**Bare frame for a 250 mm quadcopter**

**Who it is for**
- Firms that build ready-to-fly quadcopters with their own motors, electronics and cameras.
- They want a frame that takes parts they already stock, and that pilots can repair.

**Volume, cost and shop**
- 5,000 frames a year; works cost aim 20 euros, including tooling spread over the first year.
- We have a mixed shop (printing, sheet metal, lathes, moulding presses, mills and routers) and outside suppliers for castings, finishing and hardware.

**What it carries**
- Four motors of 6 N thrust each; flying mass 600 g.
- Battery up to 190 g, held by 20 mm straps.
- Recording camera of 40 to 75 g.

**What it must fit**
- Motors with M3 screws 16 to 19 mm apart or M2 screws 12 to 16 mm apart, measured across the shaft.
- Optional motor tilt wedges: M2 screws in rows 23 and 21.5 mm long, 24.5 mm apart, handed front to rear.
- 127 mm propellers at 250 mm motor diagonal. The owner can rebuild the same pieces to 280 mm for 152 mm propellers.
- Flight controller: 36 mm board with 30.5 mm hole square, or 50 mm board with 45 mm square.
- Power board: 50 mm, 45 mm square, 5 mm tall with fixings.
- Nose camera: 32 mm board, M2 holes on a 26 to 31 mm square, lens holder up to 18 mm square, 5 mm deep behind its mount.

**Targets**
- Mass with fasteners: 170 g at most.
- Standing height of the bare frame: 75 mm at most, including any movement of the camera mount.
- Ground clearance: at least 8 mm.
- Motor rise at full thrust: 0.5 mm at most, at either diagonal.
- Hard landing: 100 N on each foot without damage.
- Recording camera: at most a fifth of the rotor shake at hover (150 Hz).
- A frame with one broken arm can be repaired with hand tools, without disturbing the other three.
- Front and rear arms, if they differ, must not fit each other's places.
- Outdoor use in dust and wet grass.

---

## What the loads ask for

Four motors at 6 N on 600 g give 24 / 0.6 = 40 m/s². The battery then presses with 0.19 × 40 = 7.6 N and the recording camera with 3 N. These are small. Motor rise and the landing load size the frame, and the 280 mm rebuild is the worse case for both.

## Fitting a body between the propellers

| Choice | Taken | Alternative | Why it loses |
|---|---|---|---|
| Motor positions | 39° from the cross axis | 45°, a square | Motors stand 88.4 mm out; less 63.5 mm of propeller, the deck is under 50 mm wide |
| Arms | four separate arms | one plate with arms | A broken arm scraps the plate, and the diagonal is fixed |
| Arm joint | hung under a plate, second plate 6 mm lower | clamped between two plates | The bay is only as high as the 4 mm arm; the power board needs 5 mm |
| Nose camera | stands on the lowest plate | stands on the plate above | The 32 mm board needs more than the 26 mm there; the deck and tray rise at least 6 mm, to 72.5 of the 75 mm allowed |
| Arm material | carbon laminate | aluminium of equal stiffness | About 37 g heavier, so about 186 g in all |

At 39° the motors stand 97.1 mm out. A 60 mm deck clears the propellers by 97.1 − 30 − 63.5 = 3.6 mm. At 280 mm with 152 mm propellers the gap is about 5 mm.

The body is an open box of three plates. The bottom plate carries the power board, the middle plate carries the arms and flight controller, and the deck carries the battery. A camera plate stands upright in the nose. A tray on dampers carries the recording camera.

## Arms stiff enough at 280 mm

The arm's waist is 22.5 mm wide. With a rigid root, 6 N at 91 mm and a 0.5 mm limit need about 3.3 mm of 45 GPa carbon. I take 4 mm, which leaves room for give in the root:

- I = 22.5 × 4³ / 12 = 120 mm⁴.
- Rise at 250 mm: 6 × 75.5³ / (3 × 45,000 × 120) = 0.16 mm.
- Rise at 280 mm: 6 × 91³ / (3 × 45,000 × 120) = 0.28 mm.

Each leg stands 30 mm inboard of the motor. At 280 mm, 100 N on it makes 100 × 61 = 6,100 N mm at the bolt row. Less two 3.2 mm holes, the section modulus is 16.1 × 4² / 6 = 43 mm³. That gives 142 MPa against 500 MPa.

Aluminium of equal stiffness needs 4 × (45/70)^⅓ = 3.45 mm. Its mass is 3.45 × 2.7 / (4 × 1.5) = 1.55 times that of carbon, on 66 g of arms.

## A root with two positions

Three M3 screws in a triangle hold each arm. Two bolts pass down through the middle plate and the arm into tapped 6 mm spacers. The bottom plate goes over the bolt ends and takes nuts. A third screw clamps the root to the middle plate.

A second row of holes lies 15.5 mm further in. Moving the arm out by that distance gives 280 mm, and the third screw then uses a hole in the arm's heel.

The wedges are handed, so front and rear arms differ. The front bolts are 15 mm apart and the rear ones 13.5 mm, so a swapped arm misses by 1.5 mm. Each arm is flat and alike on both faces; turned over, it serves the other side.

## Keeping rotor shake out of the recording camera

To pass less than a fifth at 150 Hz, the tray must ring below 150 / √6 = 61 Hz. Four bought hollow silicone dampers of about 1.1 N/mm give 4.4 N/mm. The tray then rings at about 37 Hz with 75 g and 50 Hz with 40 g. The lighter camera is the worse case: 1 / (3² − 1) = 0.13, ignoring damping. Full thrust squeezes the dampers by 3 / 4.4 = 0.7 mm, within the 1.5 mm they allow.

## Nose camera without brackets

The camera plate has two tabs above and two below, which drop into slots in the deck and bottom plate. Between the tabs each edge stands 0.05 mm proud, so the plates spring and clamp it. The camera has 5.6 mm behind the plate before the tip of the middle plate.

## Making 5,000 a year without moulds

A moulded carbon shell would need moulds and hand lay-up, which the 20 euro aim does not favour. Flat sheet needs neither.

| Pieces | Material | Process |
|---|---|---|
| Bottom plate, middle plate, deck, camera plate, camera tray | 1.5 mm carbon fibre laminate | routed |
| Two front arms, two rear arms | 4 mm carbon fibre laminate | routed |
| Two long posts, four short posts, four legs, eight spacers | 6061-T6 aluminium, 5 mm bar, anodised | turned and tapped |
| Four dampers | silicone, 30 Shore A | bought |
| 28 button head screws, 12 nuts, all M3 | stainless steel | bought |

The stock list carries this carbon sheet under the name phenolic laminate; the order states the carbon grade. Routing asks for rounded inside corners: 1.25 mm or more in the windows, and round reliefs where a tab must seat. One bar size serves every turned piece.

## Leads and boards

The small flight controller sits at the centre of the middle plate. The 50 mm one sits between the middle and rear posts. The power board slides into the lower bay, which is 10 mm high and 6 mm under the arm heels. Speed controllers can lie on the arms. Power leads enter the bay's open sides, and signal leads rise through the middle plate's windows. Deck windows pass the camera and battery plugs.

## Building it and changing an arm

1. Screw the short posts to the middle plate.
2. Fit each arm with its third screw and nut, then its two bolts and spacers.
3. Screw the long posts to the bottom plate, put it over the eight bolt ends and fit the nuts.
4. Fit the legs and stand the camera plate in its slots.
5. Join tray and deck with the dampers, lower the deck over the tabs and screw it down.

Every thread takes 0.5 N m and thread locker. To change an arm, the deck and bottom plate come off; for a rear arm, so does a 50 mm flight controller, which overhangs two of its screws. The spacers keep the other three arms clamped.

## Against the brief

| Target | Verdict |
|---|---|
| 170 g | Met by calculation: arms 66, body plates 39, camera plate and tray 5, turned pieces 12, dampers 2, fasteners 25; 149 g |
| 75 mm height | Met: 63.7 mm at rest, about 66.5 mm with the tray fully raised and tipped |
| 8 mm clearance | Met: 9.5 mm under the arm bolts |
| 0.5 mm motor rise | To be tested: 0.16 and 0.28 mm with a rigid root, whose give must be worked out and stay within 0.22 mm |
| 100 N on each foot | To be tested: the arm has margin, but the root and plates need proof, first by a stress sum at 280 mm |
| A fifth of the shake | To be tested: 0.13 calculated, on an estimated damper rate |
| Motors, wedges, propellers, boards, nose camera, straps | Met: motor slots span 16 to 19 and 12 to 16 mm; wedge rows are 23 and 21.5 mm, 24.5 mm apart; propellers clear by 3.6 and 5 mm; boards have both hole squares, and the 5 mm power board has 6 mm; the nose camera has 26 to 31 mm screw slots, a 22 mm opening and 5.6 mm of depth; strap slots are 21 mm |
| Recording camera's fixing | Not shown: a strap or screw has to be chosen |
| Changing one arm | Met |
| Front and rear not swapped | Met: a 1.5 mm miss against 0.4 mm of hole play |
| Outdoor use | To be tested; anodised aluminium and stainless fasteners chosen for it, but wet carbon corrodes aluminium where the anodising wears; the seats need an insulating barrier, not in the model yet |
| 20 euros | Not costed; flat sheet, arms shared left to right and one bar size serve it. Sheet, machining, hardware and tooling must be priced before release |

Trade-offs I accept, and points still open:

- An arm turned the wrong way up can still be bolted into its own corner, 1 mm off line in front and 2.5 mm behind. The instructions must show the heel pointing to the middle of the frame.
- Only 1.65 mm of laminate stands between one bolt hole and the arm's edge, and about 0.8 mm between neighbouring motor slots. Open: the strength of these strips has to be worked out.
- The legs and spacers seat without washers. About 830 N of screw pull on 10.5 mm² presses the laminate at 79 MPa under the legs, and on 9.0 mm² at 92 MPa where the spacers meet the bottom plate.
- The third root screw ends only 0.1 mm beyond its nut, less than its tip chamfer. Open: it must become an M3x10, which still ends 1.5 mm above the bottom plate.

design.py (build123d, millimetres) builds the pieces and their assembly, and ends with product, the parts list, where each made piece names the folder of its shop programs. Its other words: bodies: what moves as one, the first standing still; joins: how the copies of a body hold; joints: a tree, each at 0 in the pose drawn; springs: their two ends; order: each copy with the way it comes from, and how far; show: about six seconds of the product at work; carries: the load of its use; yearly: how many are made in a year; spec: the ratings, loads, sizes and flows of such a product; turn: leaves its place by turning; tools: tool points with their payload.

FILE: design.py
"""250 mm carbon fibre quadcopter frame. The nose points to -y."""
from math import cos, isclose, radians, sin, tan

from build123d import *


# Stock and holes
LAMINATE = "phenolic laminate"  # the shop's nearest name for CARBON_SHEET, which is what is ordered and what the sections are sized for
CARBON_SHEET = "3K plain weave T300 carbon fibre, 40 percent epoxy, hot pressed"  # 1.5 g/cm3, 45 GPa, 500 MPa
PLATE_LAY_UP = "0/90 and +-45 plies in turn, warp along Y"
ARM_LAY_UP = "0/90 plies with +-45 under each face, warp along X"
ALLOY = "aluminium 6061-T6"
SHEET = 1.5
ARM_THICK = 4
M3, M3_PITCH, M3_CORE = 3, 0.5, 2.5
M3_CLEAR, M2_CLEAR = 3.2, 2.2
M3_CLOSE, M3_FREE = 3.1, 3.4  # over a leg, for a wider seat; in the bottom plate, which goes on over eight fixed bolts
CORNER_R, BLEND_R, WINDOW_R, TIGHT_R = 4, 3, 2, 1.25

# Posts, legs and spacers, all from one bright bar
POST_D = 5
LEG_LENGTH = 20
SPACER_LENGTH = 6
SHORT_POST = 26
LONG_POST = SPACER_LENGTH + ARM_THICK + SHEET + SHORT_POST
SEAT_CHAMFER, FOOT_CHAMFER = 0.1, 0.4
THREAD_DEPTH, CORE_DEPTH, DRILL_POINT = 8, 12, 118
POST_X, END_POST_Y, MID_POST_Y = 25.5, 73.5, -9

# Dampers: stock hollow silicone dampers of 30 Shore A, about 1.1 N/mm each. The tray rings at 37 Hz with a 75 g camera and at 50 Hz with 40 g; the rotors hover at 150 Hz.
DAMPER_D, DAMPER_GAP, DAMPER_EDGE_R = 9.5, 7, 1.2
LIP_D, LIP_THICK, LIP_R = 9.8, 2.4, 0.8
DISH_R, DISH_DEPTH = 12, 0.3
DAMPER_HOLE, SQUEEZE = 6.5, 0.2  # the neck is fatter than its hole and shorter than the plate is thick
NECK_D, NECK_LENGTH = DAMPER_HOLE + SQUEEZE, SHEET - SQUEEZE
DAMPER_WALL = 0.7  # hollow, open underneath; the barrel's shoulders are the spring
BARB_LAND, BARB_LENGTH, BARB_TIP_D = 0.5, 3, 6.3  # the lower lip is a cone that leads through both plates
DAMPER_PITCH = 40

# Levels of the undersides
ARM_Z = LEG_LENGTH
SPACER_Z = ARM_Z - SPACER_LENGTH
BOTTOM_Z = SPACER_Z - SHEET
MIDDLE_Z = ARM_Z + ARM_THICK
DECK_Z = SPACER_Z + LONG_POST
TRAY_Z = DECK_Z + SHEET + DAMPER_GAP

# Arms: the motor axis is the origin, x runs outward, +y is the trailing edge
WHEELBASE, MOTOR_BEARING, SWEEP = 250, 39, 24
MOTOR_X, MOTOR_Y = (WHEELBASE / 2 * f(radians(MOTOR_BEARING)) for f in (cos, sin))
FRONT_BLADE, REAR_BLADE = (22.5, 16, 17.5), (22.5, 15.5, 17)  # width of the waist; tip and trailing edge of the pad
PAD_LEADING, TIP_CROWN = -14.5, 0.5
ARM_ROOT = -95.5
FRONT_FLARES = (-29, -17), (-30, -15)  # where the leading and the trailing edge leave the waist and meet the pad
REAR_FLARES = (-31, -10), (-28, -11)
FLARE_R = 12
SHAFT_HOLE = 7
MOTOR_SLOTS = [(16, 19, M3_CLEAR, 29), (12, 16, M2_CLEAR, 55)]  # 22xx (M3) and 18xx (M2) motors: screw spans, width, angle
FRONT_WEDGE_HOLES = [(-13.5, 14.5), (9.5, 14.5), (-13.5, -10), (8, -10)]  # for the optional motor tilt wedge
REAR_WEDGE_HOLES = [(-10.5, 14.5), (12.5, 14.5), (-9, -10), (12.5, -10)]
LEG_AT, LEG_SPREAD = -30, 8

# Arm roots, as (along, toward the middle of the frame). Three screws in a triangle hold each arm at either wheelbase.
OUTER_ROW, ROOT_LINE = -75.5, 8
FRONT_LINES = (ROOT_LINE, -7)
REAR_LINES = (ROOT_LINE, -5.5)  # closer than the front pair, so that front and rear arms don't fit each other's bolts
ROW_PITCH = 15.5  # moved out by this, so that its inner row takes the two arm bolts, the arm gives 280 mm
INNER_ROW = OUTER_ROW - ROW_PITCH
ROOT_HOLE = (INNER_ROW, ROOT_LINE)  # for the root screw at 250 mm
HEEL_HOLE, HEEL_START, HEEL_R = (-97, 15.5), (INNER_ROW, 2), 4.5  # the heel runs under the middle plate's rail and takes the root screw at 280 mm
HEEL_BLEND_R = 4

# Body plates
HALF_WIDTH = 30
DECK_END, CHIN_END = 78.5, 96.5
TAIL_SCOOP, TAIL_SCOOP_R = 3, 90
SHOULDER = [(HALF_WIDTH, 26), (39.5, 37), (39.5, 41.5), (HALF_WIDTH, 59.5)]
BOARD_PATTERNS = (30.5, 45)  # a 36 mm flight controller stands on the middle plate; a flat 50 mm power board slides into the lower bay
TAIL_BOARD_Y = 1.5 * BOARD_PATTERNS[1]  # a third row of holes, on which a 50 mm flight controller stands between the middle and the rear posts

# Bottom plate
CHIN_SLOT_Y, CHIN_SLOT = -83.5, (16.5, 4)
WAIST = (22.5, 17.5)  # leaves the short posts' lower screws open to a key
BOTTOM_TAIL = [(21, 59.5), (21, 44)]
NOSE_WINDOW_Y, NOSE_WINDOW = -62.5, (26, 11)
ROOT_WINDOW = [(2.5, -38.5), (6.5, -49), (12, -49), (17, -54), (24, -47), (24, -43), (13, -43)]
BAY_WINDOW = [(4, 2), (18, 2), (18, 26), (27, 34), (25, 39), (14, 39), (8, 33), (4, 33)]  # a way to the board screws and root nuts
TAIL_BAY_WINDOW = [(4.5, 3), (18, 3), (18, 23)]
BRACE_WINDOW = [(0, 3), (16, 26.5), (28, 34), (25.5, 40)]  # leaves two diagonal braces, which keep the frame from twisting
TIE_HOLE_Y = -36.5

# Middle plate
PRONG_X, PRONG_Y, NOTCH_X, NOTCH_Y, PROW_Y = 20, 64, 14.5, 50.5, 69
PROW_WINDOW = [(13.5, 46), (0, 63.5)]
MIDDLE_TAIL = [(HALF_WIDTH, DECK_END), (19, DECK_END), (19, 46)]  # two ears for the rear posts and the third row of board holes
LEAD_WINDOW_Y, LEAD_WINDOW = 33.75, (25, 15.5)
CENTRE_WINDOW = [(0, -18), (16, -10), (16, 10), (0, 18)]

# Deck
CHEVRON = [(0, 0), (15, 21), (15, 31.5), (0, 20.5)]  # from its tip
CHEVRON_Y, CHEVRON_PITCH, CHEVRONS = -9, 25, 3
STRAP_X, STRAP_Y, STRAP_PITCH, STRAP_SLOT, STRAPS = 23, 7.5, 26.5, (21, 3.5), 3
DECK_END_WINDOW, DECK_SIDE_WINDOW = [(0, 1), (11.5, 18.5)], [(4, 0), (13, 13.5)]
TRAY_SLOT = (27, 8)  # between the dampers
PLUG_WINDOW = [(2.5, -18.5), (20, -18.5), (18.5, 2.5)]  # for the camera's and the battery's plugs

# Camera tray
TRAY_Y = -45.5
TRAY_HALF_LENGTH, TRAY_HALF_WAIST, EAR_R = 23, 14.5, 5
TRAY_HOLE = 6
TRAY_END_WINDOW, TRAY_SIDE_WINDOW = [(0, 4.5), (14, 18.5)], [(4.5, 0), (10.5, 7.5)]

# Camera plate: a 32 mm board camera screws on behind it, with the lens holder through the opening and 5.5 mm of room to the prow
FIT_PLAY = 0.1
CAMERA_WIDTH, CAMERA_HEIGHT = 45, LONG_POST
CAMERA_NIP = 0.05  # each edge stands proud between its tabs, where the deck and the bottom plate spring and clamp it
LENS_OPENING, LENS_EARS = (30, 22), (35, 8)
CAMERA_SCREWS, CAMERA_SLOT = (26, 31), 2.5  # least and greatest square of its M2 screws
TAB_X, TAB_WIDTH, TAB_HEIGHT = 12.75, 11.5, 2
TAB_LEAD_IN = 0.4
TAB_RELIEF_R = 1  # lets the shoulder seat beside a routed corner
SLOT_RELIEF_D, SLOT_RELIEF_SPAN = 2.5, 9.6  # leaves the tab 0.1 of side play

# Fasteners: ISO 7380 button heads and ISO 4032 nuts
POST_SCREW, LEG_SCREW, ROOT_SCREW, ARM_BOLT = 6, 8, 8, 16  # lengths
HEAD_D, HEAD_HEIGHT, HEAD_RIM, HEAD_TOP_D, HEAD_R = 5.7, 1.65, 0.25, 2.6, 3
KEY_AF, KEY_DEPTH, TIP_CHAMFER = 2, 1.1, 0.35
NUT_AF, NUT_HEIGHT, NUT_CHAMFER = 5.5, 2.4, 30

SIDES = (1, -1)
FRONT, REAR = -1, 1
BOLT_LINES = {FRONT: FRONT_LINES, REAR: REAR_LINES}


def on_arm(side, end, along, across):
    """The plan position of a point of an arm."""
    c, s = cos(radians(SWEEP)), sin(radians(SWEEP)) * end
    return side * (MOTOR_X + along * c - across * s), end * MOTOR_Y + along * s + across * c


def both_sides(half):
    """A closed outline from its +x half."""
    return [*half, *[(-x, y) for x, y in reversed(half) if x]]


def nose_half(points):
    """The points of the tail half mirrored to the nose, in running order."""
    return [(x, -y) for x, y in reversed(points)]


LONG_POSTS = [(side * POST_X, -END_POST_Y) for side in SIDES]
SHORT_POSTS = [(side * POST_X, y) for y in (MID_POST_Y, END_POST_Y) for side in SIDES]  # stand on the middle plate
DAMPERS = [(side * DAMPER_PITCH / 2, TRAY_Y + end * DAMPER_PITCH / 2) for end in (FRONT, REAR) for side in SIDES]
LEGS = [on_arm(side, end, LEG_AT, across) for end, across in ((FRONT, 0), (REAR, -LEG_SPREAD)) for side in SIDES]
ARMS = [(side, end) for end in (FRONT, REAR) for side in SIDES]
BOLTS = [on_arm(side, end, OUTER_ROW, -end * line) for side, end in ARMS for line in BOLT_LINES[end]]  # through both lower plates
ROOT_SCREWS = [on_arm(side, end, ROOT_HOLE[0], -end * ROOT_HOLE[1]) for side, end in ARMS]  # clamp each root to the middle plate
HEEL_SCREWS = [on_arm(side, end, HEEL_HOLE[0] + ROW_PITCH, -end * HEEL_HOLE[1]) for side, end in ARMS]  # their places at 280 mm


def tab_slots():
    """The two slots for the camera plate's tabs, with round reliefs."""
    with BuildSketch() as slots:
        with Locations([(side * TAB_X, -END_POST_Y) for side in SIDES]):
            Rectangle(SLOT_RELIEF_SPAN, SHEET + FIT_PLAY)
            with GridLocations(SLOT_RELIEF_SPAN, 0, 2, 1):
                Circle(SLOT_RELIEF_D / 2)
    return slots.sketch


def cross_windows(y, end_window, side_window):
    """Four triangles that leave a diagonal cross."""
    apex, (x, reach) = side_window
    with BuildSketch() as windows:
        with Locations((0, y)), PolarLocations(0, 2):
            Polygon(*both_sides(end_window), align=None)
            Polygon(apex, (x, -reach), (x, reach), align=None)
        fillet(windows.vertices().filter_by_position(Axis.X, -apex[0], apex[0]), WINDOW_R)
        fillet([v for v in windows.vertices() if round(abs(v.X), 3) in (x, end_window[1][0])], TIGHT_R)
    return windows.sketch


def make_bottom_plate():
    flank = [WAIST, *SHOULDER]
    with BuildPart() as plate:
        with BuildSketch() as outline:
            Polygon(*both_sides([(HALF_WIDTH, -CHIN_END), *nose_half(flank), *flank, *BOTTOM_TAIL]), align=None)
            fillet(outline.vertices().filter_by_position(Axis.Y, -END_POST_Y, END_POST_Y), BLEND_R)
            fillet(outline.vertices().group_by(Axis.Y)[0], CORNER_R)
        extrude(amount=SHEET)
        with BuildSketch() as windows:
            for corners in (nose_half(BAY_WINDOW), TAIL_BAY_WINDOW, ROOT_WINDOW):
                Polygon(*corners, align=None)
            Polygon(*both_sides(BRACE_WINDOW), align=None)
            fillet(windows.vertices(), TIGHT_R)
            mirror(about=Plane.YZ)
            with Locations((0, NOSE_WINDOW_Y)):
                RectangleRounded(*NOSE_WINDOW, WINDOW_R)
            with Locations((0, CHIN_SLOT_Y)):
                SlotOverall(*CHIN_SLOT, rotation=90)
        extrude(amount=SHEET, mode=Mode.SUBTRACT)
        extrude(tab_slots(), amount=SHEET, mode=Mode.SUBTRACT)
        with Locations(*BOLTS):
            Hole(M3_FREE / 2)
        with Locations(*LONG_POSTS, (0, TIE_HOLE_Y)):
            Hole(M3_CLEAR / 2)
        with GridLocations(BOARD_PATTERNS[1], BOARD_PATTERNS[1], 2, 2):
            Hole(M3_CLEAR / 2)
    return plate.part


def make_middle_plate():
    prow = [*SHOULDER, (PRONG_X, PRONG_Y), (NOTCH_X, PRONG_Y), (NOTCH_X, NOTCH_Y), (0, PROW_Y)]
    with BuildPart() as plate:
        with BuildSketch() as outline:
            Polygon(*both_sides([*nose_half(prow), *SHOULDER, *MIDDLE_TAIL]), align=None)
            fillet([v for v in outline.vertices() if not isclose(abs(v.X), NOTCH_X)], BLEND_R)
            fillet([v for v in outline.vertices() if isclose(abs(v.X), NOTCH_X)], WINDOW_R)
        extrude(amount=SHEET)
        with BuildSketch() as windows:
            Polygon(*both_sides(nose_half(PROW_WINDOW)), align=None)
            fillet(windows.vertices(), TIGHT_R)
            with GridLocations(0, 2 * LEAD_WINDOW_Y, 1, 2):
                RectangleRounded(*LEAD_WINDOW, WINDOW_R)
        extrude(amount=SHEET, mode=Mode.SUBTRACT)
        with BuildSketch() as centre:
            Polygon(*both_sides(CENTRE_WINDOW), align=None)
            fillet(centre.vertices(), CORNER_R)
        extrude(amount=SHEET, mode=Mode.SUBTRACT)
        with Locations(*BOLTS, *ROOT_SCREWS, *HEEL_SCREWS, *SHORT_POSTS):
            Hole(M3_CLEAR / 2)
        for square in BOARD_PATTERNS:
            with GridLocations(square, square, 2, 2):
                Hole(M3_CLEAR / 2)
        with Locations((0, TAIL_BOARD_Y)), GridLocations(BOARD_PATTERNS[1], 0, 2, 1):
            Hole(M3_CLEAR / 2)
    return plate.part


def make_deck():
    with BuildPart() as deck:
        with BuildSketch():
            RectangleRounded(2 * HALF_WIDTH, 2 * DECK_END, CORNER_R)
            with Locations((0, DECK_END - TAIL_SCOOP + TAIL_SCOOP_R)):
                Circle(TAIL_SCOOP_R, mode=Mode.SUBTRACT)
        extrude(amount=SHEET)
        with BuildSketch() as windows:
            with Locations([(0, CHEVRON_Y + k * CHEVRON_PITCH) for k in range(CHEVRONS)]):
                Polygon(*both_sides(CHEVRON), align=None)
            Polygon(*PLUG_WINDOW, align=None)
            fillet(windows.vertices(), WINDOW_R)
            mirror(about=Plane.YZ)
            with Locations([(side * STRAP_X, STRAP_Y + k * STRAP_PITCH) for side in SIDES for k in range(STRAPS)]):
                SlotOverall(*STRAP_SLOT, rotation=90)
            with Locations([(side * DAMPER_PITCH / 2, TRAY_Y) for side in SIDES]):
                SlotOverall(*TRAY_SLOT, rotation=90)
        extrude(amount=SHEET, mode=Mode.SUBTRACT)
        extrude(cross_windows(TRAY_Y, DECK_END_WINDOW, DECK_SIDE_WINDOW), amount=SHEET, mode=Mode.SUBTRACT)
        extrude(tab_slots(), amount=SHEET, mode=Mode.SUBTRACT)
        with Locations(*LONG_POSTS, *SHORT_POSTS):
            Hole(M3_CLEAR / 2)
        with Locations(*DAMPERS):
            Hole(DAMPER_HOLE / 2)
    return deck.part


def make_camera_tray():
    ear = DAMPER_PITCH / 2
    heel = ear + EAR_R * cos(radians(45)), ear - EAR_R * sin(radians(45))  # the flank runs from the ear to the waist at 45 degrees
    corner = [(TRAY_HALF_WAIST, heel[1] - (heel[0] - TRAY_HALF_WAIST)), heel, (ear, TRAY_HALF_LENGTH)]
    with BuildPart() as tray:
        with BuildSketch() as outline:
            Polygon(*both_sides([*nose_half(corner), *corner]), align=None)
            with GridLocations(DAMPER_PITCH, DAMPER_PITCH, 2, 2):
                Circle(EAR_R)
            fillet(outline.vertices().filter_by_position(Axis.X, -ear, ear), WINDOW_R)
        extrude(amount=SHEET)
        extrude(cross_windows(0, TRAY_END_WINDOW, TRAY_SIDE_WINDOW), amount=SHEET, mode=Mode.SUBTRACT)
        Hole(TRAY_HOLE / 2)
        with GridLocations(DAMPER_PITCH, DAMPER_PITCH, 2, 2):
            Hole(DAMPER_HOLE / 2)
    return tray.part


def make_camera_plate():
    near, far = (square / 2 for square in CAMERA_SCREWS)
    with BuildPart() as plate:
        with BuildSketch() as outline:
            Rectangle(CAMERA_WIDTH, CAMERA_HEIGHT)
            Rectangle(2 * (TAB_X - TAB_RELIEF_R) - TAB_WIDTH, CAMERA_HEIGHT + 2 * CAMERA_NIP)
            with GridLocations(2 * TAB_X, CAMERA_HEIGHT, 2, 2):
                Rectangle(TAB_WIDTH, 2 * TAB_HEIGHT)
                with GridLocations(TAB_WIDTH + 2 * TAB_RELIEF_R, 0, 2, 1):
                    Circle(TAB_RELIEF_R, mode=Mode.SUBTRACT)
            rows = outline.vertices().group_by(Axis.Y)
            chamfer(rows[0] + rows[-1], TAB_LEAD_IN)
        extrude(amount=SHEET)
        with BuildSketch():
            SlotOverall(*LENS_OPENING, rotation=90)
            SlotOverall(*LENS_EARS)
            with PolarLocations(0, 4):
                SlotCenterPoint(((near + far) / 2, (near + far) / 2), (far, far), CAMERA_SLOT)
        extrude(amount=SHEET, mode=Mode.SUBTRACT)
    return plate.part


def arm(blade, flares, wedge_holes, leg_holes, end):
    """Flat and alike on both faces: turned over, it serves the other side."""
    (waist, tip, back), (leading, trailing) = blade, flares
    half = waist / 2
    heel_start, heel = (Vector(along, -end * inward) for along, inward in (HEEL_START, HEEL_HOLE))
    with BuildPart() as strip:
        with BuildSketch() as outline:
            with BuildLine():
                Polyline((tip, back), (trailing[1], back), (trailing[0], half), (ARM_ROOT, half),
                         (ARM_ROOT, -half), (leading[0], -half), (leading[1], PAD_LEADING), (tip, PAD_LEADING))
                ThreePointArc((tip, PAD_LEADING), (tip + TIP_CROWN, (PAD_LEADING + back) / 2), (tip, back))
            make_face()
            fillet(outline.vertices().filter_by_position(Axis.X, OUTER_ROW, 0), FLARE_R)
            fillet(outline.vertices().group_by(Axis.X)[-1], BLEND_R)
            fillet(outline.vertices().group_by(Axis.X)[0], HEEL_R)
            SlotCenterPoint((heel_start + heel) / 2, heel, 2 * HEEL_R)
            fillet([outline.vertices().sort_by_distance(corner)[0] for corner in ((ARM_ROOT, heel_start.Y), (INNER_ROW, -end * half))], HEEL_BLEND_R)
        extrude(amount=ARM_THICK)
        with BuildSketch():
            for least, greatest, width, angle in MOTOR_SLOTS:
                with PolarLocations((least + greatest) / 4, 4, angle):
                    SlotCenterToCenter((greatest - least) / 2, width)
        extrude(amount=ARM_THICK, mode=Mode.SUBTRACT)
        Hole(SHAFT_HOLE / 2)
        with Locations(*wedge_holes):
            Hole(M2_CLEAR / 2)
        with Locations(*leg_holes):
            Hole(M3_CLOSE / 2)
        with Locations(heel, *[(row, -end * line) for row in (OUTER_ROW, INNER_ROW) for line in BOLT_LINES[end]]):
            Hole(M3_CLEAR / 2)
    return strip.part


def make_front_arm():
    return arm(FRONT_BLADE, FRONT_FLARES, FRONT_WEDGE_HOLES, [(LEG_AT, 0)], FRONT)


def make_rear_arm():
    return arm(REAR_BLADE, REAR_FLARES, REAR_WEDGE_HOLES, [(LEG_AT, side * LEG_SPREAD) for side in SIDES], REAR)


def pillar(length, both_ends):
    """A round standoff on z = 0, with a blind M3 thread at its top or at both ends."""
    tip = CORE_DEPTH + M3_CORE / 2 / tan(radians(DRILL_POINT / 2))
    with BuildPart() as post:
        with BuildSketch():
            Circle(POST_D / 2)
        extrude(amount=length)
        chamfer(post.edges().sort_by(Axis.Z)[-1], SEAT_CHAMFER)
        chamfer(post.edges().sort_by(Axis.Z)[0], SEAT_CHAMFER if both_ends else FOOT_CHAMFER)
        with BuildSketch(Plane.XZ):
            Polygon((0, length), (0, length - tip), (M3_CORE / 2, length - CORE_DEPTH), (M3_CORE / 2, length), align=None)
            if both_ends:
                mirror(about=Plane.XZ.offset(-length / 2))
        revolve(axis=Axis.Z, mode=Mode.SUBTRACT)
        with Locations(Plane.XY.offset(length), *[Plane.YX] * both_ends):
            Hole(M3 / 2, THREAD_DEPTH)
    return post.part


def make_long_post():
    return pillar(LONG_POST, both_ends=True)


def make_short_post():
    return pillar(SHORT_POST, both_ends=True)


def make_leg():
    return pillar(LEG_LENGTH, both_ends=False)


def make_spacer():
    """Tapped M3 right through: it is the nut that clamps the arm, and stays on its bolt when the bottom plate is off."""
    with BuildPart() as spacer:
        with BuildSketch():
            Circle(POST_D / 2)
        extrude(amount=SPACER_LENGTH)
        chamfer(spacer.edges().filter_by(GeomType.CIRCLE), SEAT_CHAMFER)
        Hole(M3 / 2)
    return spacer.part


def make_damper():
    """Its barrel stands on z = 0; a neck and a lip at each end button into the plates."""
    top, foot = DAMPER_GAP + NECK_LENGTH + LIP_THICK, -NECK_LENGTH - BARB_LENGTH
    with BuildPart() as damper:
        with BuildSketch(Plane.XZ):
            Polygon(*both_sides([(BARB_TIP_D / 2, foot), (LIP_D / 2, -NECK_LENGTH - BARB_LAND), (LIP_D / 2, -NECK_LENGTH)]), align=None)
            with Locations((0, top - LIP_THICK / 2)):
                RectangleRounded(LIP_D, LIP_THICK, LIP_R)
            with Locations((0, DAMPER_GAP / 2)):
                Rectangle(NECK_D, DAMPER_GAP + 2 * NECK_LENGTH)
                RectangleRounded(DAMPER_D, DAMPER_GAP, DAMPER_EDGE_R)
                RectangleRounded(DAMPER_D - 2 * DAMPER_WALL, DAMPER_GAP - 2 * DAMPER_WALL, DAMPER_EDGE_R - DAMPER_WALL, mode=Mode.SUBTRACT)
            with Locations((0, foot)):
                Rectangle(NECK_D - 2 * DAMPER_WALL, top - DISH_DEPTH - DAMPER_WALL - foot, align=(Align.CENTER, Align.MIN), mode=Mode.SUBTRACT)
            with Locations((0, top - DISH_DEPTH + DISH_R)):
                Circle(DISH_R, mode=Mode.SUBTRACT)
            split(bisect_by=Plane.YZ)
        revolve(axis=Axis.Z)
    return damper.part


def button_screw(length):
    with BuildPart() as screw:
        with BuildSketch(Plane.XZ):
            with BuildLine():
                Polyline((HEAD_TOP_D / 2, HEAD_HEIGHT), (0, HEAD_HEIGHT), (0, -length), (M3 / 2, -length), (M3 / 2, 0), (HEAD_D / 2, 0), (HEAD_D / 2, HEAD_RIM))
                RadiusArc((HEAD_TOP_D / 2, HEAD_HEIGHT), (HEAD_D / 2, HEAD_RIM), HEAD_R)
            make_face()
        revolve(axis=Axis.Z)
        chamfer(screw.edges().sort_by(Axis.Z)[0], TIP_CHAMFER)
        with BuildSketch(Plane.XY.offset(HEAD_HEIGHT)):
            RegularPolygon(KEY_AF / 2, 6, major_radius=False)
        extrude(amount=-KEY_DEPTH, mode=Mode.SUBTRACT)
    return screw.part


def make_post_screw():
    return button_screw(POST_SCREW)


def make_leg_screw():
    return button_screw(LEG_SCREW)


def make_root_screw():
    return button_screw(ROOT_SCREW)


def make_arm_bolt():
    return button_screw(ARM_BOLT)


def make_nut():
    flat = NUT_AF / 2
    with BuildPart() as nut:
        with BuildSketch():
            RegularPolygon(flat, 6, major_radius=False)
        extrude(amount=NUT_HEIGHT)
        with BuildSketch(Plane.XZ):
            Polygon((0, 0), (flat, 0), (flat + NUT_HEIGHT / 2 / tan(radians(NUT_CHAMFER)), NUT_HEIGHT / 2), (flat, NUT_HEIGHT), (0, NUT_HEIGHT), align=None)
        revolve(axis=Axis.Z, mode=Mode.INTERSECT)
        Hole(M3 / 2)
    return nut.part


def arm_place(side, end):
    """The arms on the -x side lie turned over."""
    over = side < 0
    return Location((side * MOTOR_X, end * MOTOR_Y, ARM_Z + over * ARM_THICK), (0, 0, side * end * SWEEP)) * Rot(0, 180 * over, 0)


if __name__ == "__main__":
    front_arm, rear_arm, long_post, short_post = make_front_arm(), make_rear_arm(), make_long_post(), make_short_post()
    leg, spacer, damper = make_leg(), make_spacer(), make_damper()
    post_screw, leg_screw, root_screw = make_post_screw(), make_leg_screw(), make_root_screw()
    arm_bolt, nut = make_arm_bolt(), make_nut()
    UNDER = (180, 0, 0)
    assembly = Compound(children=[
        Location((0, 0, BOTTOM_Z)) * make_bottom_plate(),  # Bottom plate-1
        Location((0, 0, MIDDLE_Z)) * make_middle_plate(),  # Middle plate-1
        Location((0, 0, DECK_Z)) * make_deck(),  # Deck-1
        Location((0, SHEET / 2 - END_POST_Y, SPACER_Z + CAMERA_HEIGHT / 2), (90, 0, 0)) * make_camera_plate(),  # Camera plate-1
        Location((0, TRAY_Y, TRAY_Z)) * make_camera_tray(),  # Camera tray-1
        *[arm_place(side, FRONT) * front_arm for side in SIDES],  # Front arm
        *[arm_place(side, REAR) * rear_arm for side in SIDES],  # Rear arm
        *[Location((x, y, SPACER_Z)) * long_post for x, y in LONG_POSTS],  # Long post
        *[Location((x, y, MIDDLE_Z + SHEET)) * short_post for x, y in SHORT_POSTS],  # Short post
        *[Location((x, y, 0)) * leg for x, y in LEGS],  # Leg
        *[Location((x, y, SPACER_Z)) * spacer for x, y in BOLTS],  # Spacer
        *[Location((x, y, DECK_Z + SHEET)) * damper for x, y in DAMPERS],  # Damper
        *[Location((x, y, BOTTOM_Z), UNDER) * post_screw for x, y in LONG_POSTS],  # Post screw
        *[Location((x, y, MIDDLE_Z), UNDER) * post_screw for x, y in SHORT_POSTS],  # Post screw
        *[Location((x, y, DECK_Z + SHEET)) * post_screw for x, y in LONG_POSTS + SHORT_POSTS],  # Post screw
        *[Location((x, y, MIDDLE_Z)) * leg_screw for x, y in LEGS],  # Leg screw
        *[Location((x, y, MIDDLE_Z + SHEET)) * arm_bolt for x, y in BOLTS],  # Arm bolt
        *[Location((x, y, BOTTOM_Z), UNDER) * nut for x, y in BOLTS],  # Nut
        *[Location((x, y, MIDDLE_Z + SHEET)) * root_screw for x, y in ROOT_SCREWS],  # Root screw
        *[Location((x, y, ARM_Z), UNDER) * nut for x, y in ROOT_SCREWS],  # Nut
    ])


def copies(name, first, last):
    return [f"{name}-{k}" for k in range(first, last + 1)]


CARBON, RED, BLUE = "#333335 plastic", "#e63c46 anodised", "#4cb9f8 rubber"
UP, DOWN = [0, 0, 1], [0, 0, -1]
TRAY_CENTRE = [0, TRAY_Y, DECK_Z + SHEET + DAMPER_GAP / 2]
TRAY_HEAVE, TRAY_PITCH = 1.5, 3  # what the dampers give
MOTOR_THRUST = 6  # newtons, a 2204 motor on three cells
BATTERY_KG, CAMERA_KG, FLYING_KG = 0.19, 0.075, 0.6
FULL_THROTTLE = len(ARMS) * MOTOR_THRUST / FLYING_KG  # m/s2

product = {
    "name": "250 mm carbon fibre quadcopter frame",
    "yearly": 5000,
    "pieces": {
        "Bottom plate": {"folder": "bottom_plate", "material": LAMINATE, "finish": CARBON},
        "Middle plate": {"folder": "middle_plate", "material": LAMINATE, "finish": CARBON},
        "Deck": {"folder": "deck", "material": LAMINATE, "finish": CARBON},
        "Camera plate": {"folder": "camera_plate", "material": LAMINATE, "finish": CARBON},
        "Camera tray": {"folder": "camera_tray", "material": LAMINATE, "finish": CARBON},
        "Front arm": {"folder": "front_arm", "material": LAMINATE, "finish": CARBON},
        "Rear arm": {"folder": "rear_arm", "material": LAMINATE, "finish": CARBON},
        "Long post": {"folder": "long_post", "material": ALLOY, "finish": RED},
        "Short post": {"folder": "short_post", "material": ALLOY, "finish": RED},
        "Leg": {"folder": "leg", "material": ALLOY, "finish": RED},
        "Spacer": {"folder": "spacer", "material": ALLOY, "finish": RED},
        "Damper": {"bought": f"hollow silicone camera damper {DAMPER_D} x {DAMPER_GAP}, 30 Shore A", "material": "silicone", "finish": BLUE},
        "Post screw": {"bought": f"ISO7380 M3x{POST_SCREW}", "finish": "stainless steel"},
        "Leg screw": {"bought": f"ISO7380 M3x{LEG_SCREW}", "finish": "stainless steel"},
        "Root screw": {"bought": f"ISO7380 M3x{ROOT_SCREW}", "finish": "stainless steel"},
        "Arm bolt": {"bought": f"ISO7380 M3x{ARM_BOLT}", "finish": "stainless steel"},
        "Nut": {"bought": "ISO4032 M3", "finish": "stainless steel"},
    },
    "bodies": {"frame": ["Bottom plate-1"], "tray": ["Camera tray-1"]},
    "joins": [[d, p, "snap"] for d in copies("Damper", 1, 4) for p in ("Deck-1", "Camera tray-1")],
    # The tray has no guide: it floats on the dampers, and rolls and shifts sideways as far as it heaves and pitches
    # The 250 or 280 mm wheelbase is chosen with the arm bolts out, so it is no joint.
    "joints": [{"name": "tray", "type": "turn-slide", "on": "frame", "moves": "tray", "at": TRAY_CENTRE, "axis": UP, "about": [1, 0, 0],
                "range": {"slide": [-TRAY_HEAVE, TRAY_HEAVE], "turn": [-TRAY_PITCH, TRAY_PITCH]}}],
    # The springs are the dampers' silicone barrels
    "springs": [{"copy": f"Damper-{k}", "from": ["frame", [x, y, DECK_Z + SHEET]], "to": ["tray", [x, y, TRAY_Z]]} for k, (x, y) in enumerate(DAMPERS, 1)],
    # Every thread takes 0.5 N m and a medium thread locker, which is not drawn; the nuts under the bottom plate also jam against the tapped spacers
    "order": [
        {"put": ["Middle plate-1"]},
        {"put": copies("Short post", 1, 4), "from": UP, "travel": 10},
        {"put": copies("Post screw", 3, 6), "from": DOWN, "travel": 12},
        *[step for k, name in enumerate(copies("Front arm", 1, 2) + copies("Rear arm", 1, 2), 1) for step in (
            {"put": [name], "from": DOWN, "travel": 20},
            {"put": [f"Root screw-{k}"], "from": UP, "travel": 40},
            {"put": [f"Nut-{len(BOLTS) + k}"], "from": DOWN, "travel": 15},
            {"put": copies("Arm bolt", 2 * k - 1, 2 * k), "from": UP, "travel": 50},
            {"put": copies("Spacer", 2 * k - 1, 2 * k), "from": DOWN, "travel": 15})],
        {"group": "floor", "steps": [
            {"put": ["Bottom plate-1"]},
            {"put": copies("Long post", 1, 2), "from": UP, "travel": 10},
            {"put": copies("Post screw", 1, 2), "from": DOWN, "travel": 12}]},
        {"put": ["@floor"], "from": DOWN, "travel": 50},
        {"put": copies("Nut", 1, 8), "from": DOWN, "travel": 10},
        {"put": copies("Leg", 1, 4), "from": DOWN, "travel": 15},
        {"put": copies("Leg screw", 1, 4), "from": UP, "travel": 15},
        {"put": ["Camera plate-1"], "from": UP, "travel": 45},
        {"group": "top", "steps": [
            {"put": ["Camera tray-1"]},
            {"put": copies("Damper", 1, 4), "from": UP, "travel": 15},
            {"put": ["Deck-1"], "from": DOWN, "travel": 10}]},
        {"put": ["@top"], "from": UP, "travel": 15},
        {"put": copies("Post screw", 7, 12), "from": UP, "travel": 20},
    ],
    # The frame is sold without motors, boards or cables, so it has no drives; the tray rides out shocks on its dampers.
    "show": [{"move": {"tray.slide": heave * TRAY_HEAVE, "tray.turn": pitch * TRAY_PITCH}, "seconds": 0.6}
             for heave, pitch in ((-1, 0), (1, 0), (-1, 0), (0.5, 0), (0, 1), (0, -1), (0, 1), (0, -0.5), (-0.3, 0), (0, 0))],
    "tools": [{"on": "Camera tray-1", "at": [0, TRAY_Y, TRAY_Z + SHEET], "payload_kg": CAMERA_KG}],
    "carries": [{"on": ["Deck-1"], "newtons": BATTERY_KG * FULL_THROTTLE}, {"on": ["Camera tray-1"], "newtons": CAMERA_KG * FULL_THROTTLE}],
    "spec": {
        "grams": 129,
        "mates": [[plate, f"holes {square}"] for plate, square in zip(("Middle plate-1", "Bottom plate-1"), BOARD_PATTERNS)],
        "loads": [{"on": f"{name} arm-{k}", "newtons": MOTOR_THRUST, "way": UP, "at": [*on_arm(side, end, -SHAFT_HOLE, 0), MIDDLE_Z]}
                  for name, end in (("Front", FRONT), ("Rear", REAR)) for k, side in enumerate(SIDES, 1)],
    },
}
